**Hand-over note: high-vacuum pump for coating chambers**

I visited a builder of optical coating machines. They need an oil-free high-vacuum pump: a cryopump, which freezes gas onto cold surfaces and is cooled by helium from a separate compressor. Volume is 400 a year.

**What it connects to**
- It stands inlet down on their gate valve, an ASA 6 inch flange: 279.4 mm outside, eight 22 mm holes on 241.3 mm. The valve's face is plain, so the seal is ours.
- Roughing line KF25, and a KF40 port for their gauge or purge valve.
- Their compressor supplies helium at 22 bar and takes it back at 8 bar, through size 8 self-sealing hoses with a 1-20 thread. Its safety valve lifts at 28 bar. It also feeds us 115 V, 20 W at most.

**What it must do**
- Pump at least 3,500 l/s of water vapour, 1,200 l/s of air and 2,000 l/s of hydrogen.
- Reach 10⁻⁷ mbar.
- Stand no taller than 580 mm, under a platform. Pumps stand side by side, so with hoses off nothing may reach past the flange's outline.
- Weigh 18 kg at most: one fitter lifts it.
- Keep a margin of 1.5 on yield at 28 bar wherever it holds helium.
- Stand regular warming to 60 °C to drive off the frozen gas, and vent itself before the inside is 25 kPa above atmosphere.
- Run 8,000 hours between services. Worn parts must be changed on site without opening the vacuum.
- Show at the pump, without power, whether it is cold enough.

**Cost.** Works cost must stay under 6,000 euros.

**Our means.** We have turning, milling, sheet metal work, welding and vacuum brazing, and a clean assembly room. Regular suppliers cast, forge, mould, press, spin, extrude, grind, plate and anodise, and we buy from the usual vacuum, pneumatic and motor catalogues.

The designer's answer:

## How much heat comes through the inlet

Water sticks to any surface near 80 K, at up to 14.7 l/s per cm² of opening. A shield with a 187.6 mm mouth gives 276 cm², so 276 × 14.7 = 4,060 l/s. That fits in a 203.2 mm shell behind the given flange.

The same opening admits room-temperature radiation: 0.0276 m² × 459 W/m² = 12.7 W. Air and argon need a surface below 20 K, where a small cooler lifts only a few watts. So radiation must be stopped at a warmer level first.

The warmer stage then carries about 23 W:
- 12.7 W through the inlet.
- 5.5 W on the shield's outside (0.12 m² × 459 W/m² × emissivity 0.1).
- 5 W down the cylinder wall (223 K × 12.3 W/m K × 128 mm² / 69 mm).

## Choices that the limits settle

| Question | Taken | Alternative, and why it loses |
|---|---|---|
| Cooling | Two stages, about 77 K and 15 K | One cold stage takes the full 12.7 W, against about 5 W available |
| Moving the displacers | Helium pressure; the motor turns only a valve | A crank needs 24 W at an assumed 1 bar drop (0.1 MPa × 1,963 mm² × 50 mm × 2.4 Hz); the supply gives 20 W |
| Place of the coldest panels | Around the second cylinder | Hung below its station they add 98 mm: 609 mm, over 580 |
| Valve head | Aluminium | Stainless adds 4.2 kg (0.81 dm³ × 5.2 kg/dm³): 20.1 kg, over 18 |
| Round panels | Spun | Pressing needs dies for 13 shapes at 400 a year each, which works against the cost aim |

The roughing port sits on the narrow neck, its face 78.5 mm from the axis. On the shell, its mating flange would stand outside the outline.

## A cold finger that stays shut

Two steel cylinders, bores 50 and 24 mm, are brazed to copper stations and to a warm flange. They separate helium from vacuum, so worn parts leave through the top while the vacuum stays closed. The 76 mm first station passes the neck's 84.9 mm bore, so the finished finger goes in from above.

Both walls are 0.8 mm between thick ends. At 28 bar the larger sees 2.8 × 50.8 / 1.6 = 89 MPa, against 170 MPa for annealed 304L.

With 25 mm of stroke and a 14 bar swing at 2.4 Hz, the gross expansion work is at most 127 W at the first stage and 38 W at the second. Regenerator losses take most of it. I estimate 25 W and 5 W net.

The regenerators travel inside the displacers: bronze screens in the first, lead shot in the second, because bronze stores little heat at 15 K. The displacers are phenolic, which conducts little.

## One disc, two cycles a turn

A 72 rpm motor turns a polyimide disc on the lapped face of a fixed stem. Its notches admit supply gas, and a closed slot a quarter turn later leads it to return. Each turn gives two cycles.

Inlet gas lifts a slack cap 3 mm before it catches the displacers' post, so the valve opens ahead of the stroke. Gas above the cap leaves through a 0.85 mm orifice into a surge volume of 111 cm³, about three times what the cap sweeps. That volume is an arc milled round the stem's hub, so it adds no height. Near the bottom, a 1.2 mm hole in the stem vents the driving gas to soften the turn.

In 8,000 hours the seals make 69 million cycles, about 3,500 km, without oil. That calls for filled PTFE on honed bores.

## Panels that gas can reach and radiation cannot

Six 45° rings and a centre button close the axial view into the shield, except for four tool holes and a 1.9 mm gap round the outer ring. The shield clears the shell by 5.1 mm.

Behind them stand four cones and a cover. The sleeves taper 2.2°, so one pitch of 16.5 mm widens them by 0.63 mm, just over the 0.6 mm sheet. They nest, and solder fills the laps to carry heat. Charcoal on the upper sides, about 530 cm² hidden from the inlet, holds hydrogen.

Copper is needed for the shield: 12.7 W along 150 mm of its 712 mm² section costs about 5 K. Stainless, at 12.3 W/m K, would need over 200 K.

## Materials and processes for 400 a year

| Pieces | Material | Process and what it asks |
|---|---|---|
| Inlet flange, end plate | 304L | Cut from plate, turned; weld sockets |
| Shell | 304L | Rolled and seam-welded; one thickness, 1.5 mm |
| Neck, ports, warm flange | 304L | Turned; torch room at the welds |
| Cylinders | 304L | Turned from tube, honed; lead-ins for seals |
| Stations | OFHC copper | Turned; close braze sockets |
| Motor base, housing | 6061-T6 | Turned, milled; flat port seats |
| Stem, slack cap | 6061-T6, hard-anodised | Turned; allowance for the coat |
| Displacers, end plug | Phenolic laminate | Turned |
| Valve disc; sliding seals | Filled polyimide; filled PTFE | Turned |
| Shield, cones, louver rings | OFHC copper, nickel-plated | Spun; rounded bends |

The inlet O-ring lies in a dovetail groove because the flange faces down. Its 3.5 mm cord is squeezed 23%.

Bought: motor, gas-tight receptacle, couplings, orifice, screens, shot, O-rings, a 27.5 bar helium relief valve for gas that warms up behind closed couplings, and a hydrogen vapour-pressure thermometer. The thermometer needs no power.

## Order of assembly

1. Hone the cylinders, then braze the cold finger.
2. Weld the housing, lower the finger in, weld and leak-test.
3. Fit thermometer and shield, threading the capillary through.
4. Pack the regenerators, pin the displacers together, add the slack cap and slide them in.
5. On the bench, join motor, base, disc and stem. Set them on the warm flange, lower the housing and tighten eight M6 bolts to 6 N m.
6. Fit couplings and relief valves, then cones, cover and louver through the inlet.

## Check against the brief

| Target | Verdict |
|---|---|
| Flange, KF ports, hoses | Met: 279.4 mm, eight 22 mm holes on 241.3 mm; KF25 and KF40; size 8 couplings with 1-20 thread |
| 115 V, 20 W | Met: 15 W motor |
| 580 mm high | Met: 511 mm over the bolt heads |
| Inside the flange's outline | Met: dust caps reach 110 mm from the axis, flange 139.7 |
| 18 kg | Met: 15.9 kg |
| Water 3,500 l/s | To be tested; 4,060 by opening area |
| Air 1,200, hydrogen 2,000 l/s | To be tested; estimates 1,500 and 2,500 |
| 10⁻⁷ mbar | To be tested |
| 1.5 on yield at 28 bar | To be tested. Cylinder 1.9; housing lid 2.0 (137 MPa as a freely supported 7 mm plate); bolts preloaded to 40 kN against 18.5 kN. The soft copper stations and brazes need a proof test |
| 60 °C warming | To be tested; indium and epoxy are chosen for 70 °C |
| Vent below 25 kPa | To be tested; about 4 N of spring on a 17 mm seat gives 18 kPa |
| 8,000 hours | To be tested |
| Service without opening the vacuum | Met under the platform, once the helium is let off: displacers, seals and disc leave through the top. The head lifts off whole with its bolts in it (366 + 196 = 562 mm above the inlet). The displacers are raised 208 mm, which brings the cap's top to 328 + 208 = 536 mm, and parted at the link pin, which lifts it 15 mm more, to 551 mm of the 580; the second then needs 366 + 135 = 501 mm |
| Reading without power | Met: a hydrogen bulb at the second station drives a 40 mm dial |
| 6,000 euros | Not costed; spun panels and catalogue parts serve it, but parts and hours must be added up before release |

Weak spots that stay open:
- The first stage's 23 W load leaves little of the estimated 25 W. The net cooling must be measured on a first cold finger; if it falls short, the 50 mm bore must grow.
- The disc is pressed on with about 250 N. At a friction of 0.25 it takes 0.47 of the motor's 0.8 N m; at 0.43 the motor stalls. Friction in dry helium has to be measured ahead of release; if it comes near that, the disc needs a smaller face.
- While the pump is still warm, the displacers touch the upper end stop. Orifice and vent hole will need trimming on the first heads.
- The lead must be declared, and any exemption confirmed.
- A 100 mesh screen keeps charcoal grains off the housing relief seat; finer dust must be wiped off, and charcoal fouled by oil must be replaced.

design.py (build123d, millimetres) builds the pieces and their assembly, and ends with product, the parts list, where each made piece names the folder of its shop programs. Part 1 of 2:

FILE: design.py
"""Two-stage cryopump, 200 mm class, standing on its inlet flange."""
from math import atan2, cos, degrees, hypot, radians, sin, tan

from build123d import *


# Heights over the inlet face
PLATE_Z, WARM_Z, BASE_Z, HOUSING_Z, TOP_Z = 248, 350, 366, 411, 504
KF_Z, RETURN_Z, SUPPLY_Z, PLUG_Z, SOCKET_Z = 310, 385, 444, 470, 492
SHIELD_MOUTH_Z, LOUVER_Z, STATION2_Z, STATION1_Z, VALVE_Z = 6, 9, 44, 160, 397

# Plays on diameter, and edge breaks
WELD_PLAY, BRAZE_PLAY, SLIP, RUN, PRESS = 0.2, 0.08, 0.1, 0.2, 0.03
EDGE, LEAD_IN, SEAL_LEAD_IN = 0.5, 1, 2.5

# Threads (diameter, pitch) and clearance holes
M3, M4, M6, M8, M12, M42 = (3, 0.5), (4, 0.7), (6, 1), (8, 1.25), (12, 1), (42, 1.5)
PORT_THREAD, PLUG_THREAD = (19.05, 1.588), (7.94, 1.058)  # 3/4-16 and 5/16-24 O-ring ports
HOSE_THREAD, NUT_THREAD = (25.4, 1.27), (22.23, 1.814)  # 1-20 of a size 8 coupling, 7/8-14 of a 1/2 face seal
CLEAR = {3: 3.4, 4: 4.5, 6: 6.6}
PORT_SEAT, PLUG_SEAT = (20.6, 2.5, 15), (9.1, 1.9, 12)  # SAE J1926-1 sizes 8 and 2: mouth, depth and angle of the sealing cone
PORT_NECK, PLUG_NECK, SOCKET_SEAT = (16.8, 3.1), (6.35, 2.3), (12, 1.15)  # room for the O-rings: diameter, length

# Washers: outside, bore, thickness, gap
FLAT_WASHER, LOCK_WASHER, WAVE_M4, WAVE_M3 = (12, 6.4, 1.6), (11.8, 6.1, 1.6, 0.8), (9, 4.3, 0.5), (7, 3.2, 0.5)
LOCK_M4, LOCK_M3 = (7, 4.1, 1.2, 0.6), (5.6, 3.1, 1, 0.5)

# O-rings: bore, cord
INLET_RING, BASE_RING, HOUSING_RING, COLLAR_RING, STEM_RING = (206, 3.5), (85, 2.5), (84, 2.5), (57, 2), (27, 2)
PORT_RING, PLUG_RING, SOCKET_RING, SEAT_RING = (16.36, 2.21), (6.07, 1.63), (9, 1.5), (15, 2)  # the first two: AS568-908, -902
PISTON_BACKING, ROD_BACKING = (43, 2.5), (32, 2.5)
GROOVE_W = {2: 2.65, 2.5: 3.3}  # by cord
GROOVE_DEPTH = {2: 1.6, 2.5: 1.9, 3.5: 2.7}
DOVETAIL_MOUTH, DOVETAIL_ANGLE, DOVETAIL_LIP = 3.2, 24, 0.2

# Filled grades that run dry in helium
DISC_GRADE, SEAL_GRADE = "15 percent MoS2, Vespel SP-3 type", "mineral-filled, Rulon LR type"

# Vacuum housing
FLANGE_D, FLANGE_T, FLANGE_PCD, FLANGE_HOLE, FLANGE_HOLES = 279.4, 12.7, 241.3, 22, 8  # ASA 6 inch
SHELL_D, SHELL_T, NECK_D, NECK_T, WELD_SOCKET = 203.2, 1.5, 88.9, 2, 6
PLATE_T, PLATE_LIP = 10, 1.5
SHELL_BORE, NECK_BORE = SHELL_D - 2 * SHELL_T, NECK_D - 2 * NECK_T
SHELL_Z, NECK_Z = FLANGE_T - WELD_SOCKET, PLATE_Z - WELD_SOCKET
SHELL_H, NECK_H = PLATE_Z - PLATE_LIP - SHELL_Z, WARM_Z - NECK_Z
KF_RIM, KF_BACK, KF_RECESS, KF_ROOT_R, KF_EDGE = 3, 15, 2.5, 39, 0.3
KF25, ROUGH_ANGLE = (40, 26.2, 25.4, 22, 39.5), 210  # flange, recess, tube, bore, length
KF40, ACCESSORY_ANGLE = (55, 41.2, 38.1, 35, 36), 90  # behind the neck
NECK_PORTS = [(KF25[2] + WELD_PLAY, ROUGH_ANGLE), (KF40[2] + WELD_PLAY, ACCESSORY_ANGLE)]
WARM_T, WARM_SPIGOT, WARM_LIP = BASE_Z - WARM_Z, 3, 2

# Cold finger
BORE1, BORE2, CYLINDER_WALL, END1_D, END2_D, END_L, WAIST_TAPER = 50, 24, 0.8, 54, 27, 22, 4
STATION1_D, STATION1_T, STATION1_CUP, STATION1_FLOOR, STATION1_PCD, STATION1_SOCKET = 76, 9, 60, 12, 67, 7
WARM_END_L, FUNNEL_MOUTH, FUNNEL_THROAT = 85, 30, 25.6
STATION2_D, STATION2_T, STATION2_CUP, STATION2_PCD, CUP_DEPTH = 44, 7, 31, 36.5, 20
CYLINDER1_Z, CYLINDER2_Z = STATION1_Z + STATION1_FLOOR, STATION2_Z + STATION2_T

# Valve head
HEAD_D, BOLT_PCD, BOLT_PAIR, BOLT_L = 114.3, 101.6, 30, 150
FLAT_X, FLAT_END_Z, SPOT_D = 55.5, 430, 25
BASE_H, HOUSING_H = HOUSING_Z - BASE_Z, TOP_Z - HOUSING_Z
ROOM_D, ROOM_H, SPIGOT_H, SPIGOT_RING_Z = 88, 86, 21, 6
GAS_HOLE, WIRE_HOLE, PORT_DEPTH, CHANNEL_W, CHANNEL_DEPTH = 8, 8, 14, 16, 4
SURGE_R, SURGE_W, SURGE_DEPTH, SURGE_START, ORIFICE_BAY = 33.5, 15, 42, 40, (10, 6)
RETURN_GROOVE = (31.5, 8.4, 11)  # diameter, width at root and mouth
SOCKET_SQUARE, SOCKET_T, SOCKET_HOLES, SOCKET_PINS, SOCKET_TAIL = 22, 2.5, 16, 3.5, 12
BOLT_DEPTH, MOTOR_SCREW_DEPTH, SOCKET_SCREW_DEPTH = 10.5, 9, 6.5
EARTH_XY, EARTH_LUG_T = (-35, 14), 0.8
CLAMP_XY, CLAMP_REACH, CLAMP_BORE, CLAMP_W, CLAMP_T = (0, -33), 6, 3, 8, 0.8
COUPLING_L, STUD_L, DUST_D, DUST_H, DUST_DEPTH, DUST_RELIEF = 51, 11, 28.5, 15, 12, (25.8, 3)
KNURL_TEETH, KNURL_DEPTH = 90, 0.25

# Motor (NEMA 23 face) and rotary valve
MOTOR_D, MOTOR_L, MOTOR_FLANGE, MOTOR_HOLES, MOTOR_PILOT, SHAFT_D, SHAFT_L = 56, 54, 5, 47.14, 38.1, 6.35, 20.6
MOTOR_Z = HOUSING_Z + SPIGOT_H
STEM_D, NOSE_L, COLLAR_D, COLLAR_T, STEM_RING_OFFSET = 30, 40, 60, 8, 7.5
COLLAR_Z = BASE_Z - COLLAR_T
STEM_H, EXHAUST_Z = VALVE_Z - COLLAR_Z, RETURN_Z - COLLAR_Z - GAS_HOLE / 2
VALVE_PORT, VALVE_PORT_R, EXHAUST_D, ORIFICE_R, DOWEL = 4, 6.5, 6, 23, (3, 8)
STEM_PCD, STEM_COUNTERBORE, COLLAR_PLAY = 42, (8, 5), 0.2
DISC_D, DISC_H, DISC_PORT_DEPTH, DISC_FLOOR, DISC_BORE, DRIVE_SLOT = 20, 21, 5, 7, 6.5, (3.1, 6)
DRIVE_PIN, DRIVE_PIN_Z = (2.5, 18), 415  # its ends spring back to 2.9, and still slide in the slot
DISC_SPRING = (6, 0.7, MOTOR_Z - SHAFT_L - VALVE_Z - DISC_FLOOR)  # outside, wire, fitted length
BUMPER, BUMPER_SEAT, ORIFICE_BORE, ORIFICE_L = (27, 17.5, 5), 2, 0.85, 6
CYLINDER1_L = COLLAR_Z - WARM_LIP - CYLINDER1_Z
CYLINDER2_L = STATION1_Z + STATION1_SOCKET - CYLINDER2_Z

# Displacers and slack cap
STROKE, SLACK = 25, 3
POST_D, POST_HEAD_D, POST_HEAD_T, POST_THREAD_L, POST_KEY, PULLER_DEPTH = 16, 27, 4, 18, 6, 7
CAP_H, CAP_FLOOR, CAP_VENT, CAP_VENT_R, CAP_OUTER_SEAL, CAP_INNER_SEAL = 50, 5, 3, 13, 30, 45.5
CAP_MOUTH, BLEED_D, BLEED_WELL, BLEED_Z = 30.8, 0.4, (4, 7.5), 38
POST_SHANK = CAP_FLOOR + SLACK
CAP_Z = COLLAR_Z - NOSE_L + BUMPER_SEAT - BUMPER[2] - STROKE - POST_HEAD_T - POST_SHANK
LID_T, LID_SPIGOT, PLENUM_D, PLENUM_H, SPANNER_HOLE, SPANNER_R = 10, 13, 32, 5, 4, 16
LID_Z = CAP_Z - LID_T
DISPLACER1_H = LID_Z - CYLINDER1_Z
MATRIX1_D, MATRIX1_Z, MATRIX2_D, MATRIX2_END, RETAINER_T = 40, 24, 19, 79, 2
GAS_GAP, GAP1_L, GAP2_L, OUTLET_D = 0.7, 27, 17, 4
LINK_D, LINK_L, LINK_PLAY, LINK_PIN, LINK_KNURL, LINK_PIN_Z = 16, 15, 0.5, (6, 40), (6.08, 10), 7
DISPLACER2_Z = CYLINDER2_Z + 1
DISPLACER2_H = CYLINDER1_Z - DISPLACER2_Z
SEAL2_Z, WAIST_Z, WAIST_D, INLET2_Z, DUCT_D, END_PLUG_L, END_PLUG_NOSE = 84, 90, 21, 94, 10, 10, 5
OUTLET1_Z, OUTLET1_ANGLES, LID_THREAD_L = MATRIX1_Z - PLENUM_H / 2, (45, 135), LID_SPIGOT + 2 * M42[1]
CROSS_HOLES2 = [(END_PLUG_L + END_PLUG_NOSE / 2, OUTLET_D), (INLET2_Z, OUTLET_D), (DISPLACER2_H + LINK_PIN_Z, LINK_PIN[0] + SLIP)]
DISPLACER2_L, DUCT_END = DISPLACER2_H + LINK_L - LINK_PLAY, INLET2_Z + OUTLET_D / 2 + EDGE
SEAL_W, SEAL_T, SEAL_SLIT, SEAL_GROOVE, SEAL2_ROOT = 2, 1.5, 0.8, 4.15, 20
ROD_SEAL_D = STEM_D - SLIP + 2 * SEAL_T
SNUBBER_D, SNUBBER_MOUTH, SNUBBER_LEAD = 1.2, 1.6, 3
SNUBBER_Z = CAP_Z + CAP_INNER_SEAL + SEAL_W + SNUBBER_LEAD - COLLAR_Z
EXPANDER = (21.2, 20.4, 3.6, 2)

# Cold panels
INDIUM, PANEL_T, PANEL_R = 0.2, 0.6, 1.5
SHIELD_D, SHIELD_T, SHIELD_CORNER, SHIELD_HOLE, CAPILLARY_HOLE, CAPILLARY_R = 190, 1.2, 12, 50, 6, 46
SHIELD_R, SHIELD_Z = SHIELD_D / 2 - SHIELD_T, STATION1_Z - INDIUM - SHIELD_T
SLEEVE_R, SLEEVE_TAPER, SLEEVE_HOLE, CONE_PITCH, FIRST_SLEEVE, SKIRT_SLOPE = 24.8, 2.2, 46, 16.5, 21, 27
COVER_R, CONE_R, CHARCOAL_T, CHARCOAL_FROM = 45, (54, 62, 70, 79), 2, 29
CONE_Z = STATION2_Z - INDIUM
SKIRT_R = SLEEVE_R + 2 * CONE_PITCH * tan(radians(SLEEVE_TAPER))
RINGS, RING_R, RING_PITCH, RING_H, RING_LIP, BUTTON_R, ACCESS_D = 6, 12, 13, 14.5, 2, 4, 11.5
BAR_T, BAR_START, BAR_TOP, TOOTH_Z = 1.5, 6, 22, 2
FOOT_W, FOOT_L, FOOT_Z, FOOT_HOLE, FOOT_HOLE_D = 9, 13.5, 26, (84.5, 9), 4
FOOT_END = FOOT_HOLE[0] + FOOT_W / 2
LUG_W, LUG_T, LUG_NOSE, LUG_R, LUG_ANGLE = 10, 6, 4, hypot(*FOOT_HOLE), degrees(atan2(FOOT_HOLE[1], FOOT_HOLE[0]))

# Thermometer on a 1/2 face seal
GAUGE_Y, NUT_Z, DIAL_Z, DIAL_Y, NUT_ANGLE, HAND_ANGLE = -79, 270.5, 340, -11, 45, -20
NUT_AF, NUT_H, NUT_DEPTH, GLAND_HEAD_L, GLAND_STUB, GLAND_BORE, BEAD_D, BEAD_H, GASKET_T = 27, 22.4, 14.2, 4.8, 12.7, 10.2, 14.5, 0.4, 0.7
BEAD_Z = NUT_Z + NUT_H - NUT_DEPTH
GAUGE_Z = BEAD_Z + GASKET_T
CASE_D, CASE_L, BEZEL_D, DIAL_D, DIAL_DEPTH, WINDOW_T = 41, 17, 45, 38, 5, 1.5
CAPILLARY_D, BULB_D, BULB_L = 1.6, 5, 25

# Relief valve behind the neck
RELIEF_R, RELIEF_ANGLE, RELIEF_AF, RELIEF_H, RELIEF_WEB, RELIEF_BORE, RELIEF_LIFT = 70, 130, 24, 10, 6, 13, 1.5
RELIEF_VENT, RELIEF_VENT_R, POPPET_D, POPPET_T, POPPET_STEM, POPPET_L = 2.5, 5.1, 22, 3, 4, 25
RELIEF_SPRING = (7.5, 0.6, 14)  # outside, wire, fitted length
KEEPER_D, KEEPER_T, KEEPER_NOSE, CLIP_GROOVE, CLIP_T = 9, 1.5, 5.8, (3.2, 0.7), 0.6
SCREEN_L, SCREEN_T, SCREEN_SEAT, SCREEN_GRIP = 40, 0.5, 7, 0.1
KEEPER_DROP = RELIEF_WEB + RELIEF_SPRING[2] + KEEPER_T
KEEPER_H, CLIP_Z = KEEPER_DROP - RELIEF_WEB - RELIEF_LIFT, -KEEPER_DROP - CLIP_T + CLIP_GROOVE[1] / 2


def polar(r, angle):
    return r * cos(radians(angle)), r * sin(radians(angle))


def circle_of(pcd, count, start=0):
    return [polar(pcd / 2, start + 360 * k / count) for k in range(count)]


def square_of(side):
    return [(x * side / 2, y * side / 2) for x, y in ((1, 1), (-1, 1), (-1, -1), (1, -1))]


# Hole patterns
FLANGE_XY = circle_of(FLANGE_PCD, FLANGE_HOLES)
BOLT_XY = [polar(BOLT_PCD / 2, 45 + 90 * k + side * BOLT_PAIR / 2) for k in range(4) for side in (-1, 1)]
STATION1_XY, STATION2_XY = circle_of(STATION1_PCD, 8, 22.5), circle_of(STATION2_PCD, 4, 45)
MOTOR_XY, SOCKET_YZ = square_of(MOTOR_HOLES), square_of(SOCKET_HOLES)
VALVE_PORT_XY, SPANNER_XY = circle_of(2 * VALVE_PORT_R, 2, 90), circle_of(2 * SPANNER_R, 2, 90)
CAP_VENT_XY, RELIEF_VENT_XY = circle_of(2 * CAP_VENT_R, 4, 45), circle_of(2 * RELIEF_VENT_R, 6, 30)
RELIEF_XY, BULB_XY = polar(RELIEF_R, RELIEF_ANGLE), (0, -STATION2_PCD / 2)
STEM_XY, SOCKET_PIN_YZ = circle_of(STEM_PCD, 4, 45), square_of(SOCKET_PINS)
STEM_RING_Z = [RETURN_Z + side * STEM_RING_OFFSET for side in (-1, 1)]

UP = (Align.CENTER, Align.CENTER, Align.MIN)


# Features, added to the part that is being built
def rod(d, z0, z1, mode=Mode.ADD):
    with Locations((0, 0, z0)):
        Cylinder(d / 2, z1 - z0, align=UP, mode=mode)


def bore(d, z0, z1):
    rod(d, z0, z1, Mode.SUBTRACT)


def holes(places, d, z0, z1):
    with Locations(*places):
        bore(d, z0, z1)


def core(thread):
    """The tap drill."""
    return round(thread[0] - thread[1], 1)


def blind_thread(thread, depth):
    bore(thread[0], -depth, 0)
    bore(core(thread), -depth - 2 * thread[1], 0)


def turned(points, mode=Mode.ADD):
    """Revolves an outline of (diameter, z)."""
    with BuildSketch(Plane.XZ) as outline:
        Polygon(*[(d / 2, z) for d, z in points], align=None)
    revolve(outline.sketch, Axis.Z, mode=mode)


def groove(d0, d1, middle, width):
    z0, z1 = middle - width / 2, middle + width / 2
    turned([(d0, z0), (d1, z0), (d1, z1), (d0, z1)], Mode.SUBTRACT)


def face_groove(ring, z):
    groove(ring[0], ring[0] + 2 * GROOVE_W[ring[1]], z, 2 * GROOVE_DEPTH[ring[1]])


def dovetail(ring):
    """Outline of a face groove whose mouth is narrower than the cord; its lips are broken to spare the ring."""
    mean, depth = sum(ring), GROOVE_DEPTH[ring[1]]
    root = DOVETAIL_MOUTH + 2 * (depth - EDGE - DOVETAIL_LIP) * tan(radians(DOVETAIL_ANGLE))
    flank = [(DOVETAIL_MOUTH + 2 * DOVETAIL_LIP, 0), (DOVETAIL_MOUTH, DOVETAIL_LIP), (root, depth - EDGE), (root, depth)]
    return [(mean + side * width, z) for side in (1, -1) for width, z in flank[::side]]


def relief(thread):
    """Diameter and width of the groove that ends an outside thread."""
    return thread[0] - 1.5 * thread[1], 2 * thread[1]


def hexagon(af, z0, z1, turn=0):
    """A hexagon with its corners chamfered at 30 degrees."""
    drop = 0.1 * af * tan(radians(30))
    with BuildPart() as nut:
        with BuildSketch(Plane.XY.offset(z0)):
            RegularPolygon(af / 2, 6, major_radius=False, rotation=turn)
        extrude(amount=z1 - z0)
        turned([(0, z0), (0.98 * af, z0), (1.18 * af, z0 + drop), (1.18 * af, z1 - drop), (0.98 * af, z1), (0, z1)], Mode.INTERSECT)
    add(nut.part)


def port_stud(thread, neck, length):
    rod(neck[0], -neck[1], 0)
    rod(thread[0], -length, -neck[1])


def port_seat(mouth, depth, angle):
    """The cone that wedges the O-ring in, and its 45 degree run into the thread."""
    foot = mouth / 2 - depth * tan(radians(angle))
    with Locations((0, 0, -depth)):
        Cone(foot, mouth / 2, depth, align=UP, mode=Mode.SUBTRACT)
    with Locations((0, 0, -depth - LEAD_IN)):
        Cone(foot - LEAD_IN, foot, LEAD_IN, align=UP, mode=Mode.SUBTRACT)


def bevel(part, size, *rims):
    """Chamfers the round edges at (diameter, z) on the axis."""
    circles = part.edges().filter_by(GeomType.CIRCLE)
    chamfer([e for e in circles for d, z in rims if abs(2 * e.radius - d) + (e.arc_center - (0, 0, z)).length < 1e-3], size)


def spun(line, thickness):
    """Sheet laid on the outside of a mandrel line."""
    with BuildSketch(Plane.XZ) as section:
        with BuildLine():
            add(line)
            offset(amount=thickness, side=Side.RIGHT)
        make_face()
    revolve(section.sketch, Axis.Z)


def radial(z, angle=0, r=0):
    """A place whose z axis points away from the pump's."""
    return Location((0, 0, z), angle) * Location((r, 0, 0), (0, 90, 0))


def on_flat(z, y=0):
    return Location((FLAT_X, y, z), (0, 90, 0))


# Vacuum housing
def make_inlet_flange():
    with BuildPart() as p:
        rod(FLANGE_D, 0, FLANGE_T)
        bore(SHELL_BORE, 0, FLANGE_T)
        bore(SHELL_D + WELD_PLAY, SHELL_Z, FLANGE_T)
        bevel(p, LEAD_IN, (FLANGE_D, 0), (FLANGE_D, FLANGE_T))
        bevel(p, EDGE, (SHELL_BORE, 0))
        turned(dovetail(INLET_RING), Mode.SUBTRACT)
        holes(FLANGE_XY, FLANGE_HOLE, 0, FLANGE_T)
        chamfer(p.edges(Select.LAST).filter_by(GeomType.CIRCLE), EDGE)
    return p.part


def make_shell():
    with BuildPart() as p:
        rod(SHELL_D, 0, SHELL_H)
        bore(SHELL_BORE, 0, SHELL_H)
    return p.part


def make_end_plate():
    with BuildPart() as p:
        rod(SHELL_BORE - WELD_PLAY, -PLATE_T, 0)
        rod(SHELL_D, -PLATE_LIP, 0)  # rests on the shell, and sets the cold finger square
        bevel(p, EDGE, (SHELL_D, 0), (SHELL_BORE - WELD_PLAY, -PLATE_T))
        bore(NECK_BORE, -PLATE_T, 0)
        bore(NECK_D + WELD_PLAY, -WELD_SOCKET, 0)
        holes([(0, GAUGE_Y)], GLAND_STUB + SLIP, -PLATE_T, 0)
        with Locations(RELIEF_XY):
            bore(PORT_THREAD[0], -PLATE_T, 0)
            port_seat(*PORT_SEAT)
    return p.part


def make_neck():
    with BuildPart() as p:
        rod(NECK_D, 0, NECK_H)
        bore(NECK_BORE, 0, NECK_H)
        for d, angle in NECK_PORTS:
            with Locations(radial(KF_Z - NECK_Z, angle)):
                bore(d, 0, NECK_D)
    return p.part


def make_kf_port(flange, recess, tube, inside, length):
    rim = length - KF_RIM
    root = rim - (flange - tube) / 2 * tan(radians(KF_BACK))
    with BuildPart() as p:
        turned([(0, 0), (tube, 0), (tube, root), (flange, rim), (flange, length), (0, length)])
        bore(inside, 0, length)
        bore(recess, length - KF_RECESS, length)
        bevel(p, KF_EDGE, (flange, rim), (flange, length), (recess, length), (inside, length - KF_RECESS))
    return p.part


def make_roughing_port():
    return make_kf_port(*KF25)


def make_accessory_port():
    return make_kf_port(*KF40)


def make_warm_flange():
    floor = WARM_T - COLLAR_T - COLLAR_PLAY
    with BuildPart() as p:
        rod(HEAD_D, 0, WARM_T)
        rod(NECK_BORE - WELD_PLAY, -WARM_SPIGOT, 0)
        bore(BORE1 + 2 * EDGE, 0, WARM_T)
        bore(END1_D, -WARM_SPIGOT, WARM_T - COLLAR_T - WARM_LIP)
        bore(COLLAR_D, floor, WARM_T)
        bevel(p, EDGE, (HEAD_D, 0), (HEAD_D, WARM_T))
        bevel(p, LEAD_IN, (COLLAR_D, WARM_T), (BORE1 + 2 * EDGE, floor))
        face_groove(BASE_RING, WARM_T)
        with Locations(*[(x, y, WARM_T) for x, y in BOLT_XY]):
            blind_thread(M6, BOLT_DEPTH)
    return p.part


# Cold finger
def make_cylinder(inside, socket, length, top_l):
    """A honed tube, turned thin between its brazed ends to leak little heat."""
    end, thin = socket - BRAZE_PLAY, inside + 2 * CYLINDER_WALL
    with BuildPart() as p:
        turned([(inside, 0), (end, 0), (end, END_L), (thin, END_L + WAIST_TAPER), (thin, length - top_l - WAIST_TAPER),
                (end, length - top_l), (end, length), (inside + 2 * LEAD_IN, length), (inside, length - SEAL_LEAD_IN)])
        bevel(p, EDGE, (end, 0))
    return p.part


def make_first_cylinder():
    """Its wall stays thick beside the slack cap and the rubber-backed seals, to keep them warm."""
    return make_cylinder(BORE1, END1_D, CYLINDER1_L, WARM_END_L)


def make_second_cylinder():
    return make_cylinder(BORE2, END2_D, CYLINDER2_L, END_L)


def make_first_station():
    top = STATION1_FLOOR + CUP_DEPTH
    with BuildPart() as p:
        rod(STATION1_D, 0, STATION1_T)
        rod(STATION1_CUP, 0, top)
        bore(END1_D, STATION1_FLOOR, top)
        bore(END2_D, 0, STATION1_SOCKET)
        with Locations((0, 0, STATION1_SOCKET)):  # gathers the sprung cold seals; the cone runs on in the second cylinder
            Cone(FUNNEL_THROAT / 2, FUNNEL_MOUTH / 2, STATION1_FLOOR - STATION1_SOCKET, align=UP, mode=Mode.SUBTRACT)
        bevel(p, EDGE, (STATION1_D, 0), (STATION1_CUP, top))
        holes(STATION1_XY, M4[0], 0, STATION1_T)
    return p.part


def make_second_station():
    top = STATION2_T + CUP_DEPTH
    with BuildPart() as p:
        rod(STATION2_D, 0, STATION2_T)
        rod(STATION2_CUP, 0, top)
        bore(END2_D, STATION2_T, top)
        bevel(p, EDGE, (STATION2_D, 0), (STATION2_CUP, top))
        holes(STATION2_XY, M3[0], 0, STATION2_T)
        holes([BULB_XY], BULB_D + SLIP, 0, STATION2_T)
    return p.part


# Valve head
def surge_arc():
    return Edge.make_circle(SURGE_R, start_angle=SURGE_START, end_angle=360 - SURGE_START)


def make_motor_base():
    top, port = BASE_H + SPIGOT_H, RETURN_Z - BASE_Z
    d, root, mouth = RETURN_GROOVE
    with BuildPart() as p:
        rod(HEAD_D, 0, BASE_H)
        rod(ROOM_D - SLIP, BASE_H, top)
        bore(STEM_D, 0, top)
        bore(MOTOR_PILOT + SLIP, top - CHANNEL_DEPTH, top)
        bevel(p, EDGE, (HEAD_D, 0), (HEAD_D, BASE_H))
        bevel(p, LEAD_IN, (ROOM_D - SLIP, top), (STEM_D, 0))
        groove(HOUSING_RING[0], ROOM_D, BASE_H + SPIGOT_RING_Z, GROOVE_W[HOUSING_RING[1]])
        # A groove with sloping flanks lets the stem's O-ring pass the cross hole uncut.
        turned([(STEM_D, port - mouth / 2), (d, port - root / 2), (d, port + root / 2), (STEM_D, port + mouth / 2)], Mode.SUBTRACT)
        with BuildSketch():  # surge volume
            SlotArc(surge_arc(), SURGE_W)
        extrude(amount=SURGE_DEPTH, mode=Mode.SUBTRACT)
        holes([(-ORIFICE_R, 0)], ORIFICE_BAY[0], 0, ORIFICE_BAY[1])
        with Locations((0, 0, top)):  # supply gas passes under the motor
            Box(HEAD_D, CHANNEL_W, 2 * CHANNEL_DEPTH, mode=Mode.SUBTRACT)
        holes(BOLT_XY, CLEAR[6], 0, BASE_H)
        holes([(ORIFICE_R, 0)], DOWEL[0] + RUN, 0, DOWEL[1] / 2 + 1)
        with Locations(*[(x, y, top) for x, y in [*MOTOR_XY, EARTH_XY, CLAMP_XY]]):
            blind_thread(M4, MOTOR_SCREW_DEPTH)
        # The stem is screwed to the solid hub inside the surge volume; dowel and orifice let it seat one way only.
        with Locations(*[Location((x, y, 0), (180, 0, 0)) for x, y in STEM_XY]):
            blind_thread(M4, MOTOR_SCREW_DEPTH)
        with Locations(on_flat(port)):
            bore(SPOT_D, 0, HEAD_D)
            blind_thread(PORT_THREAD, PORT_DEPTH)
            port_seat(*PORT_SEAT)
            bore(GAS_HOLE, -FLAT_X, 0)
    return p.part


def make_motor_housing():
    with BuildPart() as p:
        rod(HEAD_D, 0, HOUSING_H)
        bore(ROOM_D, 0, ROOM_H)
        bevel(p, EDGE, (HEAD_D, 0), (HEAD_D, HOUSING_H))
        bevel(p, LEAD_IN, (ROOM_D, 0))
        with Locations((FLAT_X, 0, FLAT_END_Z - HOUSING_Z)):
            Box(HEAD_D, HEAD_D, HOUSING_H, align=(Align.MIN, Align.CENTER, Align.MIN), mode=Mode.SUBTRACT)
        holes(BOLT_XY, CLEAR[6], 0, HOUSING_H)
        for z, d, seat in (SUPPLY_Z, PORT_THREAD[0], PORT_SEAT), (PLUG_Z, PLUG_THREAD[0], PLUG_SEAT):
            with Locations(on_flat(z - HOUSING_Z)):
                bore(d, -FLAT_X, 0)
                port_seat(*seat)
        with Locations(on_flat(SOCKET_Z - HOUSING_Z)):
            bore(WIRE_HOLE, -FLAT_X, 0)
            bore(SOCKET_SEAT[0], -SOCKET_SEAT[1], 0)
        with Locations(*[on_flat(SOCKET_Z - HOUSING_Z + z, y) for y, z in SOCKET_YZ]):
            blind_thread(M3, SOCKET_SCREW_DEPTH)
    return p.part


def make_valve_stem():
    d, collar = STEM_D - SLIP, COLLAR_D - SLIP
    with BuildPart() as p:
        rod(d, -NOSE_L, STEM_H)
        rod(collar, 0, COLLAR_T)
        bore(BUMPER[0], -NOSE_L, BUMPER_SEAT - NOSE_L)
        bevel(p, EDGE, (d, -NOSE_L), (d, STEM_H), (collar, 0), (collar, COLLAR_T))
        groove(COLLAR_RING[0], COLLAR_D, COLLAR_T / 2, GROOVE_W[COLLAR_RING[1]])
        for z in STEM_RING_Z:
            groove(STEM_RING[0], STEM_D, z - COLLAR_Z, GROOVE_W[STEM_RING[1]])
        holes(VALVE_PORT_XY, VALVE_PORT, -NOSE_L, STEM_H)
        bore(EXHAUST_D, EXHAUST_Z, STEM_H)
        with Locations(radial(RETURN_Z - COLLAR_Z)):
            bore(EXHAUST_D, 0, STEM_D)
        # Snubber: near the cold end the rod seal uncovers this hole, the drive gas goes to exhaust,
        # and the displacer turns about 1.5 short of the station's floor.
        with Locations(radial(SNUBBER_Z, 90, d / 2)):
            CounterSinkHole(SNUBBER_D / 2, SNUBBER_MOUTH / 2, d / 2 - VALVE_PORT_R, 90)
        holes(STEM_XY, CLEAR[4], 0, COLLAR_T)
        holes(STEM_XY, STEM_COUNTERBORE[0], 0, STEM_COUNTERBORE[1])
        holes([(-ORIFICE_R, 0)], M4[0], 0, COLLAR_T)
        holes([(ORIFICE_R, 0)], DOWEL[0] - PRESS, COLLAR_T - DOWEL[1] / 2, COLLAR_T)
    return p.part


def make_valve_disc():
    with BuildPart() as p:
        rod(DISC_D, 0, DISC_H)
        bore(DISC_BORE, DISC_FLOOR, DISC_H)
        bevel(p, EDGE, (DISC_D, DISC_H), (DISC_BORE, DISC_H))
        with BuildSketch():
            SlotCenterToCenter(2 * VALVE_PORT_R, VALVE_PORT, rotation=90)  # exhaust
            Circle(EXHAUST_D / 2)
            with Locations(*circle_of(2 * VALVE_PORT_R + DISC_D, 2)):  # inlets
                SlotCenterToCenter(DISC_D, VALVE_PORT)
        extrude(amount=DISC_PORT_DEPTH, mode=Mode.SUBTRACT)
        with Locations((0, 0, DISC_H)):
            Box(2 * DISC_D, DRIVE_SLOT[0], 2 * DRIVE_SLOT[1], mode=Mode.SUBTRACT)
    return p.part


def make_dust_cap():
    with BuildPart() as p:
        rod(DUST_D, 0, DUST_H)
        bore(HOSE_THREAD[0], 0, DUST_DEPTH)
        bore(DUST_RELIEF[0], DUST_DEPTH - DUST_RELIEF[1], DUST_DEPTH)
        bevel(p, EDGE, (DUST_D, 0), (DUST_D, DUST_H))
        with BuildSketch():  # the diamond knurl is drawn straight
            with PolarLocations(DUST_D / 2, KNURL_TEETH, 180 / KNURL_TEETH):
                RegularPolygon(KNURL_DEPTH, 4)
        extrude(amount=DUST_H, mode=Mode.SUBTRACT)
    return p.part


# Displacers
def make_slack_cap():
    d, inside = BORE1 - RUN, STEM_D + RUN
    with BuildPart() as p:
        rod(d, 0, CAP_H)
        bore(inside, CAP_FLOOR, CAP_H)
        bore(POST_D + EDGE, 0, CAP_FLOOR)
        bore(CAP_MOUTH, CAP_INNER_SEAL, CAP_H)
        bevel(p, EDGE, (d, 0), (d, CAP_H), (CAP_MOUTH, CAP_H))
        groove(PISTON_BACKING[0], BORE1, CAP_OUTER_SEAL, SEAL_GROOVE)
        groove(STEM_D, ROD_BACKING[0] + 2 * ROD_BACKING[1], CAP_INNER_SEAL, SEAL_GROOVE)
        holes(CAP_VENT_XY, CAP_VENT, 0, CAP_FLOOR)
        with Locations(radial(BLEED_Z, 0, d / 2 - BLEED_WELL[1])):  # a bleed past both seals flushes and charges the surge volume
            CounterSinkHole(BLEED_D / 2, BLEED_WELL[0] / 2, BLEED_WELL[1], 118)
    return p.part


def make_post():
    """A shoulder screw; its key socket runs right through and carries the gas. Its mouth is tapped for a puller."""
    top = POST_SHANK + POST_HEAD_T
    neck, width = relief(M12)
    with BuildPart() as p:
        rod(M12[0], -POST_THREAD_L, -width)
        rod(neck, -width, 0)
        rod(POST_D, 0, POST_SHANK)
        rod(POST_HEAD_D, POST_SHANK, top)
        bevel(p, EDGE, (M12[0], -POST_THREAD_L), (POST_HEAD_D, top))
        with Locations((0, 0, top)):
            blind_thread(M8, PULLER_DEPTH)
        with BuildSketch():
            RegularPolygon(POST_KEY / 2, 6, major_radius=False)
        extrude(amount=POST_THREAD_L + top, both=True, mode=Mode.SUBTRACT)
    return p.part


def make_displacer_lid():
    neck, width = relief(M42)
    with BuildPart() as p:
        rod(BORE1 - RUN, 0, LID_T)
        rod(neck, -width, 0)
        rod(M42[0], -LID_SPIGOT, -width)
        bore(M12[0], -LID_SPIGOT, LID_T)
        bore(PLENUM_D, -LID_SPIGOT, PLENUM_H - LID_SPIGOT)
        bevel(p, LEAD_IN, (M42[0], -LID_SPIGOT), (BORE1 - RUN, LID_T))
        groove(PISTON_BACKING[0], BORE1, LID_T / 2, SEAL_GROOVE)
        holes(SPANNER_XY, SPANNER_HOLE, LID_T - SPANNER_HOLE, LID_T)
    return p.part


def make_first_displacer():
    foot = BORE1 - 2 * GAS_GAP
    with BuildPart() as p:
        rod(foot, 0, GAP1_L)
        rod(BORE1 - RUN, GAP1_L, DISPLACER1_H)
        bore(MATRIX1_D, MATRIX1_Z, DISPLACER1_H)
        bore(M42[0], DISPLACER1_H - LID_THREAD_L, DISPLACER1_H)
        bore(PLENUM_D, MATRIX1_Z - PLENUM_H, MATRIX1_Z)
        bore(LINK_D, 0, LINK_L)
        bevel(p, EDGE, (foot, 0), (LINK_D, 0))
        with Locations(*[radial(OUTLET1_Z, a) for a in OUTLET1_ANGLES]):
            bore(OUTLET_D, -BORE1, BORE1)
        with Locations(radial(LINK_PIN_Z, 90)):
            bore(LINK_PIN[0], -BORE1, BORE1)
    return p.part


def make_second_displacer():
    with BuildPart() as p:
        rod(BORE2 - 2 * GAS_GAP, 0, GAP2_L)
        rod(BORE2 - RUN, GAP2_L, WAIST_Z)
        rod(WAIST_D, WAIST_Z, DISPLACER2_H - LINK_PLAY)
        rod(LINK_D - LINK_PLAY, WAIST_Z, DISPLACER2_L)
        bore(MATRIX2_D, 0, MATRIX2_END)
        bore(DUCT_D, 0, DUCT_END)
        bevel(p, EDGE, (LINK_D - LINK_PLAY, DISPLACER2_L))
        groove(SEAL2_ROOT, BORE2, SEAL2_Z, SEAL_GROOVE)
        for z, d in CROSS_HOLES2:
            with Locations(radial(z, 90)):
                bore(d, -BORE2, BORE2)
    return p.part


def make_end_plug():
    with BuildPart() as p:
        rod(MATRIX2_D - SLIP, 0, END_PLUG_L)
        rod(DUCT_D, END_PLUG_L, END_PLUG_L + END_PLUG_NOSE)
        bevel(p, EDGE, (MATRIX2_D - SLIP, END_PLUG_L))
    return p.part


def make_seal_ring(outside):
    with BuildPart() as p:
        rod(outside, 0, SEAL_W)
        bore(outside - 2 * SEAL_T, 0, SEAL_W)
        Box(SEAL_SLIT, outside, SEAL_W, align=(Align.CENTER, Align.MIN, Align.MIN), mode=Mode.SUBTRACT)
    return p.part


# Cold panels; a mandrel line is (radius, height) of the sheet's inside
def shield_line():
    return FilletPolyline((SHIELD_HOLE / 2, 0), (SHIELD_R, 0), (SHIELD_R, SHIELD_Z - SHIELD_MOUTH_Z), radius=SHIELD_CORNER)


def skirt_rise(r):
    return (r - SKIRT_R) * tan(radians(SKIRT_SLOPE))


def sleeve_length(k):
    return 2 * CONE_PITCH if k else FIRST_SLEEVE


def cone_line(k):
    length = sleeve_length(k)
    return FilletPolyline((SLEEVE_HOLE / 2 if k else 0, 0), (SKIRT_R - length * tan(radians(SLEEVE_TAPER)), 0),
                          (SKIRT_R, length), (CONE_R[k], length + skirt_rise(CONE_R[k])), radius=PANEL_R)


def cover_line():
    return FilletPolyline((0, 0), (SKIRT_R, 0), (COVER_R, skirt_rise(COVER_R)), radius=PANEL_R)


def ring_line(k):
    r = RING_R + k * RING_PITCH
    return FilletPolyline((r - RING_LIP, 0), (r, 0), (r + RING_H, RING_H), radius=PANEL_R)


def button_line():
    return FilletPolyline((0, 0), (BUTTON_R, 0), (RING_PITCH, RING_PITCH - BUTTON_R), radius=PANEL_R)


def make_shield():
    line = shield_line()
    with BuildPart() as p:
        spun(line, SHIELD_T)
        holes(STATION1_XY, CLEAR[4], -SHIELD_T, 0)
        holes([(0, -CAPILLARY_R)], CAPILLARY_HOLE, -SHIELD_T, 0)
    return p.part


def make_panel(line, bolted=False):
    with BuildPart() as p:
        spun(line, PANEL_T)
        if bolted:
            holes(STATION2_XY, CLEAR[3], -PANEL_T, 0)
    return p.part


def make_cone(k):
    return make_panel(cone_line(k), bolted=k == 0)


def make_cone_cover():
    return make_panel(cover_line(), bolted=True)


def access_places():
    """Square to the outer ring, under the louver's screws."""
    z = LUG_R - RING_R - (RINGS - 1) * RING_PITCH - PANEL_T * sin(radians(45))
    return [radial(z, LUG_ANGLE + 90 * k, LUG_R) * Rot(0, 45, 0) for k in range(4)]


def make_louver_ring(k):
    line = ring_line(k)
    with BuildPart() as p:
        spun(line, PANEL_T)
        if k == RINGS - 1:
            with Locations(*access_places()):
                bore(ACCESS_D, -2 * PANEL_T, 2 * PANEL_T)
    return p.part


def make_louver_button():
    return make_panel(button_line())


def bar_outline(tab_top):
    """A saw-tooth edge with one 45 degree flank for each ring, and a tab for the foot."""
    tips = [RING_R + TOOTH_Z + k * RING_PITCH for k in range(RINGS + 1)]
    root = TOOTH_Z + RING_PITCH
    teeth = [point for x in tips for point in ((x, root), (x + 1, root), (x + 1, TOOTH_Z + 2), (x + 2, TOOTH_Z + 2))][:-3]
    return [(BAR_START, root - tips[0] + BAR_START), *teeth, (tips[-1], BAR_TOP), (FOOT_END, BAR_TOP), (FOOT_END, tab_top),
            (FOOT_END - FOOT_W, tab_top), (FOOT_END - FOOT_W, BAR_TOP), (BAR_START, BAR_TOP)]


def make_louver_bar():
    with BuildPart() as p:
        with BuildSketch(Plane.XZ):
            Polygon(*bar_outline(FOOT_Z - 2 * BAR_T), align=None)
        extrude(amount=BAR_T / 2, both=True)
        with BuildSketch(Plane.YZ.offset(FOOT_END)):
            with BuildLine():
                FilletPolyline((-BAR_T / 2, BAR_TOP), (-BAR_T / 2, FOOT_Z), (FOOT_L, FOOT_Z), radius=2 * BAR_T)
                offset(amount=BAR_T, side=Side.RIGHT)
            make_face()
        extrude(amount=FOOT_W, dir=(-1, 0, 0))
        holes([FOOT_HOLE], FOOT_HOLE_D, FOOT_Z - BAR_T, FOOT_Z)
    return p.part


def make_shield_lug():
    with BuildPart() as p:
        with BuildSketch():
            with Locations((LUG_W - LUG_NOSE, 0)):
                Rectangle(2 * LUG_W, LUG_W)
            with Locations((-LUG_R, 0)):
                Circle(SHIELD_R - BRAZE_PLAY / 2, mode=Mode.INTERSECT)
        extrude(amount=LUG_T)
        bore(M3[0], 0, LUG_T)
    return p.part


def make_charcoal(rim):
    edges = [(2 * r, skirt_rise(r)) for r in (CHARCOAL_FROM, rim - 1)]
    with BuildPart() as p:
        turned(edges + [(d, z + CHARCOAL_T) for d, z in reversed(edges)])
    return p.part


# Relief valve
def make_relief_body():
    with BuildPart() as p:
        hexagon(RELIEF_AF, 0, RELIEF_H)
        port_stud(PORT_THREAD, PORT_NECK, PLATE_T)
        bevel(p, LEAD_IN, (PORT_THREAD[0], -PLATE_T))
        bore(RELIEF_BORE - SCREEN_GRIP, -PLATE_T, RELIEF_H - RELIEF_WEB)
        bore(POPPET_STEM, 0, RELIEF_H)
        holes(RELIEF_VENT_XY, RELIEF_VENT, 0, RELIEF_H)
        face_groove(SEAT_RING, RELIEF_H)
    return p.part


def make_poppet():
    with BuildPart() as p:
        rod(POPPET_D, 0, POPPET_T)
        rod(POPPET_STEM - SLIP, -POPPET_L, 0)
        bevel(p, EDGE, (POPPET_D, POPPET_T), (POPPET_STEM - SLIP, -POPPET_L))
        groove(CLIP_GROOVE[0], POPPET_STEM, CLIP_Z, CLIP_GROOVE[1])
    return p.part


def make_spring_keeper():
    """Its nose meets the body's web at full lift, which is too small for the O-ring to leave its groove."""
    with BuildPart() as p:
        rod(KEEPER_D, 0, KEEPER_T)
        rod(KEEPER_NOSE, 0, KEEPER_H)
        bore(POPPET_STEM, 0, KEEPER_H)
    return p.part


def make_spring(outside, wire, length):
    return make_round(outside, outside - 2 * wire, length)  # the coil is drawn as the tube that it fills


# Bought parts
def make_round(outside, inside, length):
    """Washers, gaskets, pins, discs and packings."""
    with BuildPart() as p:
        rod(outside, 0, length)
        if inside:
            bore(inside, 0, length)
    return p.part


def make_open_ring(outside, inside, thickness, gap):
    """Lock washers and clips."""
    with BuildPart() as p:
        rod(outside, 0, thickness)
        bore(inside, 0, thickness)
        Box(outside, gap, thickness, align=(Align.MIN, Align.CENTER, Align.MIN), mode=Mode.SUBTRACT)
    return p.part


def make_indium_gasket(outside, inside, places, hole):
    with BuildPart() as p:
        add(make_round(outside, inside, INDIUM))
        holes(places, hole, 0, INDIUM)
    return p.part


def make_o_ring(inside, cord):
    with BuildPart() as p:
        Torus((inside + cord) / 2, cord / 2)  # drawn unsqueezed
    return p.part


def make_cap_screw(d, length):
    head, key = {3: (5.5, 2.5), 4: (7, 3)}[d]
    with BuildPart() as p:
        rod(d, -length, 0)
        rod(head, 0, d)
        bevel(p, d / 10, (head, d), (d, -length))
        with BuildSketch(Plane.XY.offset(d)):
            RegularPolygon(key / 2, 6, major_radius=False)
        extrude(amount=-0.55 * d, mode=Mode.SUBTRACT)
    return p.part


def make_pan_screw():
    with BuildPart() as p:
        rod(5.6, 0, 2.4)
        fillet(p.edges().sort_by(Axis.Z)[-1], 1.3)
        rod(M3[0], -8, 0)
        with Locations(Location((0, 0, 2.4)), Location((0, 0, 2.4), 90)):
            Box(2.8, 0.7, 2.8, mode=Mode.SUBTRACT)
    return p.part


def make_head_bolt():
    with BuildPart() as p:
        hexagon(10, 0, 4)
        rod(M6[0], -BOLT_L, 0)
        bevel(p, 0.6, (M6[0], -BOLT_L))
    return p.part


def make_link_pin():
    with BuildPart() as p:
        rod(LINK_PIN[0], 0, LINK_PIN[1])
        rod(LINK_KNURL[0], 0, LINK_KNURL[1])  # the knurl is drawn as a band of its mean diameter
        bevel(p, EDGE, LINK_PIN)
    return p.part


def make_helium_coupling():
    """Size 8 male half on its port adapter."""
    with BuildPart() as p:
        port_stud(PORT_THREAD, PORT_NECK, STUD_L)
        rod(22, 0, 4.5)
        hexagon(23.8, 4.5, 10.5, 30)
        hexagon(23.8, 10.5, 21, 30)
        hexagon(27, 21, 25, 30)
        rod(HOSE_THREAD[0], 25, COUPLING_L)
        bevel(p, LEAD_IN, (HOSE_THREAD[0], COUPLING_L), (PORT_THREAD[0], -STUD_L))
        bore(10, -STUD_L, COUPLING_L)  # drawn open, without its self-sealing valve
        bore(18, COUPLING_L - 3, COUPLING_L)
    return p.part


def make_helium_relief():
    """Vents cold helium that is shut in and warms up; drawn closed, without its ball and spring"""
    with BuildPart() as p:
        port_stud(PLUG_THREAD, PLUG_NECK, STUD_L)
        hexagon(11.1, 0, 5.5)
        bore(2, -STUD_L, -6)
        with Locations(radial(2.75, 30)):  # the vent points down
            bore(2, 0, 6)
    return p.part


def make_relief_screen():
    """A standpipe that keeps charcoal and ice off the seat; its mesh is drawn solid"""
    with BuildPart() as p:
        rod(RELIEF_BORE, -SCREEN_L, 0)
        bore(RELIEF_BORE - 2 * SCREEN_T, SCREEN_T - SCREEN_L, 0)
    return p.part


def make_orifice():
    with BuildPart() as p:
        rod(M4[0], -ORIFICE_L, 0)
        rod(5.6, 0, 2.5)
        with Locations((0, 0, 1.3)):
            Box(6, 1, 2, align=UP, mode=Mode.SUBTRACT)
        Hole(ORIFICE_BORE / 2)
    return p.part


def make_receptacle():
    with BuildPart() as p:
        with BuildSketch():
            RectangleRounded(SOCKET_SQUARE, SOCKET_SQUARE, 3)
        extrude(amount=SOCKET_T)
        rod(14, 0, 9)
        rod(13, 0, 15)
        rod(WIRE_HOLE - RUN, -SOCKET_TAIL, 0)
        bore(10.5, 5, 15)
        holes(SOCKET_YZ, 3.2, 0, SOCKET_T)
        with Locations(*SOCKET_PIN_YZ):
            rod(1, 5, 12)
    return p.part


def make_cable_clamp():
    """A P-clip, its screw hole on the origin."""
    loop = CLAMP_BORE / 2 + CLAMP_T
    with BuildPart() as p:
        with BuildSketch(Plane.YZ):
            with Locations((-CLAMP_REACH, 0)):
                Rectangle(CLAMP_REACH + CLAMP_W / 2, CLAMP_T, align=Align.MIN)
            with Locations((-CLAMP_REACH, loop)):
                Circle(loop)
                Circle(CLAMP_BORE / 2, mode=Mode.SUBTRACT)
        extrude(amount=CLAMP_W / 2, both=True)
        bore(CLEAR[4], 0, CLAMP_T)
    return p.part


def make_motor():
    with BuildPart() as p:
        with BuildSketch():
            RectangleRounded(MOTOR_D + 1, MOTOR_D + 1, 5)
        extrude(amount=MOTOR_FLANGE)
        rod(MOTOR_D, 0, MOTOR_L)
        rod(MOTOR_PILOT, -1.6, 0)
        bevel(p, 2, (MOTOR_D, MOTOR_L))
        bore(SHAFT_D + SLIP, -1.6, MOTOR_L / 2)
        holes(MOTOR_XY, 5, 0, MOTOR_FLANGE)
    return p.part


def make_motor_shaft():
    with BuildPart() as p:
        rod(SHAFT_D, -SHAFT_L, MOTOR_L / 2)
        with Locations(radial(DRIVE_PIN_Z - MOTOR_Z)):
            bore(DRIVE_PIN[0], -SHAFT_D, SHAFT_D)
    return p.part


def make_gland():
    """Face seal 1/2 weld gland, the bead's crest at z = 0."""
    with BuildPart() as p:
        rod(18.8, -GLAND_HEAD_L, -BEAD_H)
        rod(14.5, PLATE_Z - BEAD_Z, -GLAND_HEAD_L)
        rod(GLAND_STUB, PLATE_Z - PLATE_T - BEAD_Z, -GLAND_HEAD_L)
        with Locations((0, 0, -2 * BEAD_H)):
            Torus(BEAD_D / 2, 2 * BEAD_H)
        Hole(GLAND_BORE / 2)
    return p.part


def make_gland_nut():
    with BuildPart() as p:
        hexagon(NUT_AF, 0, NUT_H)
        bore(15.5, 0, NUT_H)
        bore(20.2, NUT_H - NUT_DEPTH - GLAND_HEAD_L, NUT_H)
        bore(NUT_THREAD[0], NUT_H / 2, NUT_H)
        with Locations(radial(6, 90)):  # leak-test holes
            Hole(1.2)
    return p.part


def make_gauge():
    """Dial and case on a face seal 1/2 male end, the bead's crest at z = 0."""
    dial = Plane((0, DIAL_Y, DIAL_Z - GAUGE_Z), x_dir=(1, 0, 0), z_dir=(0, -1, 0))
    with BuildPart() as p:
        with Locations((0, 0, 2 * BEAD_H)):
            Torus(BEAD_D / 2, 2 * BEAD_H)
        rod(19.4, BEAD_H, 19)
        rod(NUT_THREAD[0], GLAND_HEAD_L, 17)
        hexagon(23.8, 19, 27, NUT_ANGLE)
        rod(12.7, 27, 32)
        with Locations((0, 0, 32)):
            Box(11, 11, 10, align=UP)
        bore(CAPILLARY_D, 0, GLAND_HEAD_L)
        with Locations(dial):
            rod(CASE_D, -CASE_L, 0)
            rod(BEZEL_D, -2, DIAL_DEPTH)
            fillet(p.edges().filter_by(GeomType.CIRCLE).sort_by(Axis.Y)[0], 2)
            bore(DIAL_D - 2, 0, DIAL_DEPTH)
            bore(DIAL_D, DIAL_DEPTH - WINDOW_T, DIAL_DEPTH)
            bore(2 + SLIP, -6, 0)
            with Locations((-4, -6.5), (4, -6.5)):  # dial screws
                rod(2.6, 0, 0.6)
        with BuildSketch(dial):
            with PolarLocations(16, 21, -45, 270, endpoint=True):
                Rectangle(2, 0.4)
            with PolarLocations(15, 5, -45, 270, endpoint=True):
                Rectangle(4, 0.6)
        extrude(amount=-0.3, mode=Mode.SUBTRACT)
    return p.part


def make_gauge_hand():
    with BuildPart() as p:
        with BuildSketch(Plane.XY.offset(1.2)):
            Polygon((-9, -1), (7, -0.5), (13, -1.6), (17, 0), (13, 1.6), (7, 0.5), (-9, 1), align=None)
        extrude(amount=0.5)
        rod(5, 1, 2.2)
        rod(2, -6, 1)
    return p.part


def make_capillary():
    """From the gauge through the shield's floor to the bulb, which stands on z = 0."""
    floor = STATION1_Z - STATION2_Z
    way = [(BULB_XY[1], BULB_L), (BULB_XY[1], floor - 32), (-CAPILLARY_R, floor - 12), (-CAPILLARY_R, floor + 20),
           (GAUGE_Y, floor + 55), (GAUGE_Y, GAUGE_Z + GLAND_HEAD_L - STATION2_Z)]
    with BuildPart() as p:
        with BuildLine(Plane.YZ):
            FilletPolyline(*way, radius=8)
        with BuildSketch(Plane((*BULB_XY, BULB_L))):
            Circle(CAPILLARY_D / 2)
        sweep()
        with Locations(BULB_XY):
            rod(BULB_D, 0, BULB_L)
    return p.part


if __name__ == "__main__":
    def at(z, xy=(0, 0), turn=0):
        return Location((*xy, z), turn)

    def hanging(z, xy=(0, 0)):
        return Location((*xy, z), (0, 180, 0))

    def seal_pair(z):
        """Two slit rings in one groove, their slits opposed."""
        return [at(z - SEAL_W), at(z, turn=180)]

    skirt_z = [CONE_Z + FIRST_SLEEVE + k * CONE_PITCH for k in range(len(CONE_R))]
    lug_xy = circle_of(2 * LUG_R, 4, LUG_ANGLE)
    foot_z, cover_z, seat_z = LOUVER_Z + FOOT_Z, CONE_Z - PANEL_T, PLATE_Z + RELIEF_H
    panel_seats = [(cover_z - PANEL_T, xy) for xy in STATION2_XY] + [(foot_z - BAR_T, xy) for xy in lug_xy]
    piston_seal_z = [LID_Z + LID_T / 2, CAP_Z + CAP_OUTER_SEAL]

    screens = CYLINDER1_Z + MATRIX1_Z + RETAINER_T, LID_Z - LID_SPIGOT - RETAINER_T
    shot = DISPLACER2_Z + END_PLUG_L + END_PLUG_NOSE + RETAINER_T, DISPLACER2_Z + MATRIX2_END - RETAINER_T
    gauge_xy, dial_at = (0, GAUGE_Y), (0, GAUGE_Y + DIAL_Y, DIAL_Z)
    dial = Location(dial_at, (90, 0, 0))
    hose_ports = [on_flat(SUPPLY_Z), on_flat(RETURN_Z)]

    assembly = Compound(children=[
        at(0) * make_inlet_flange(),  # Inlet flange
        at(INLET_RING[1] / 2) * make_o_ring(*INLET_RING),  # Inlet O-ring
        at(SHELL_Z) * make_shell(),  # Shell
        at(PLATE_Z) * make_end_plate(),  # End plate
        at(NECK_Z) * make_neck(),  # Neck
        radial(KF_Z, ROUGH_ANGLE, KF_ROOT_R) * make_roughing_port(),  # Roughing port
        radial(KF_Z, ACCESSORY_ANGLE, KF_ROOT_R) * make_accessory_port(),  # Accessory port
        at(WARM_Z) * make_warm_flange(),  # Warm flange
        at(CYLINDER1_Z) * make_first_cylinder(),  # First cylinder
        at(STATION1_Z) * make_first_station(),  # First station
        at(CYLINDER2_Z) * make_second_cylinder(),  # Second cylinder
        at(STATION2_Z) * make_second_station(),  # Second station

        at(BASE_Z) * make_motor_base(),  # Motor base
        at(HOUSING_Z) * make_motor_housing(),  # Motor housing
        at(BASE_Z - GROOVE_DEPTH[BASE_RING[1]] / 2) * make_o_ring(*BASE_RING),  # Base O-ring
        at(HOUSING_Z + SPIGOT_RING_Z) * make_o_ring(*HOUSING_RING),  # Housing O-ring
        *[at(TOP_Z, xy) * make_round(*FLAT_WASHER) for xy in BOLT_XY],  # Flat washer
        *[at(TOP_Z + FLAT_WASHER[2], xy) * make_open_ring(*LOCK_WASHER) for xy in BOLT_XY],  # Lock washer
        *[at(TOP_Z + FLAT_WASHER[2] + LOCK_WASHER[2], xy) * make_head_bolt() for xy in BOLT_XY],  # Head bolt
        *[port * make_helium_coupling() for port in hose_ports],  # Helium coupling
        *[port * at(-PORT_SEAT[1] / 2) * make_o_ring(*PORT_RING) for port in [*hose_ports, at(PLATE_Z, RELIEF_XY)]],  # Port O-ring
        *[port * at(COUPLING_L - DUST_DEPTH) * make_dust_cap() for port in hose_ports],  # Dust cap
        on_flat(PLUG_Z) * make_helium_relief(),  # Helium relief valve
        on_flat(PLUG_Z) * at(-PLUG_SEAT[1] / 2) * make_o_ring(*PLUG_RING),  # Plug O-ring
        on_flat(SOCKET_Z) * make_receptacle(),  # Receptacle
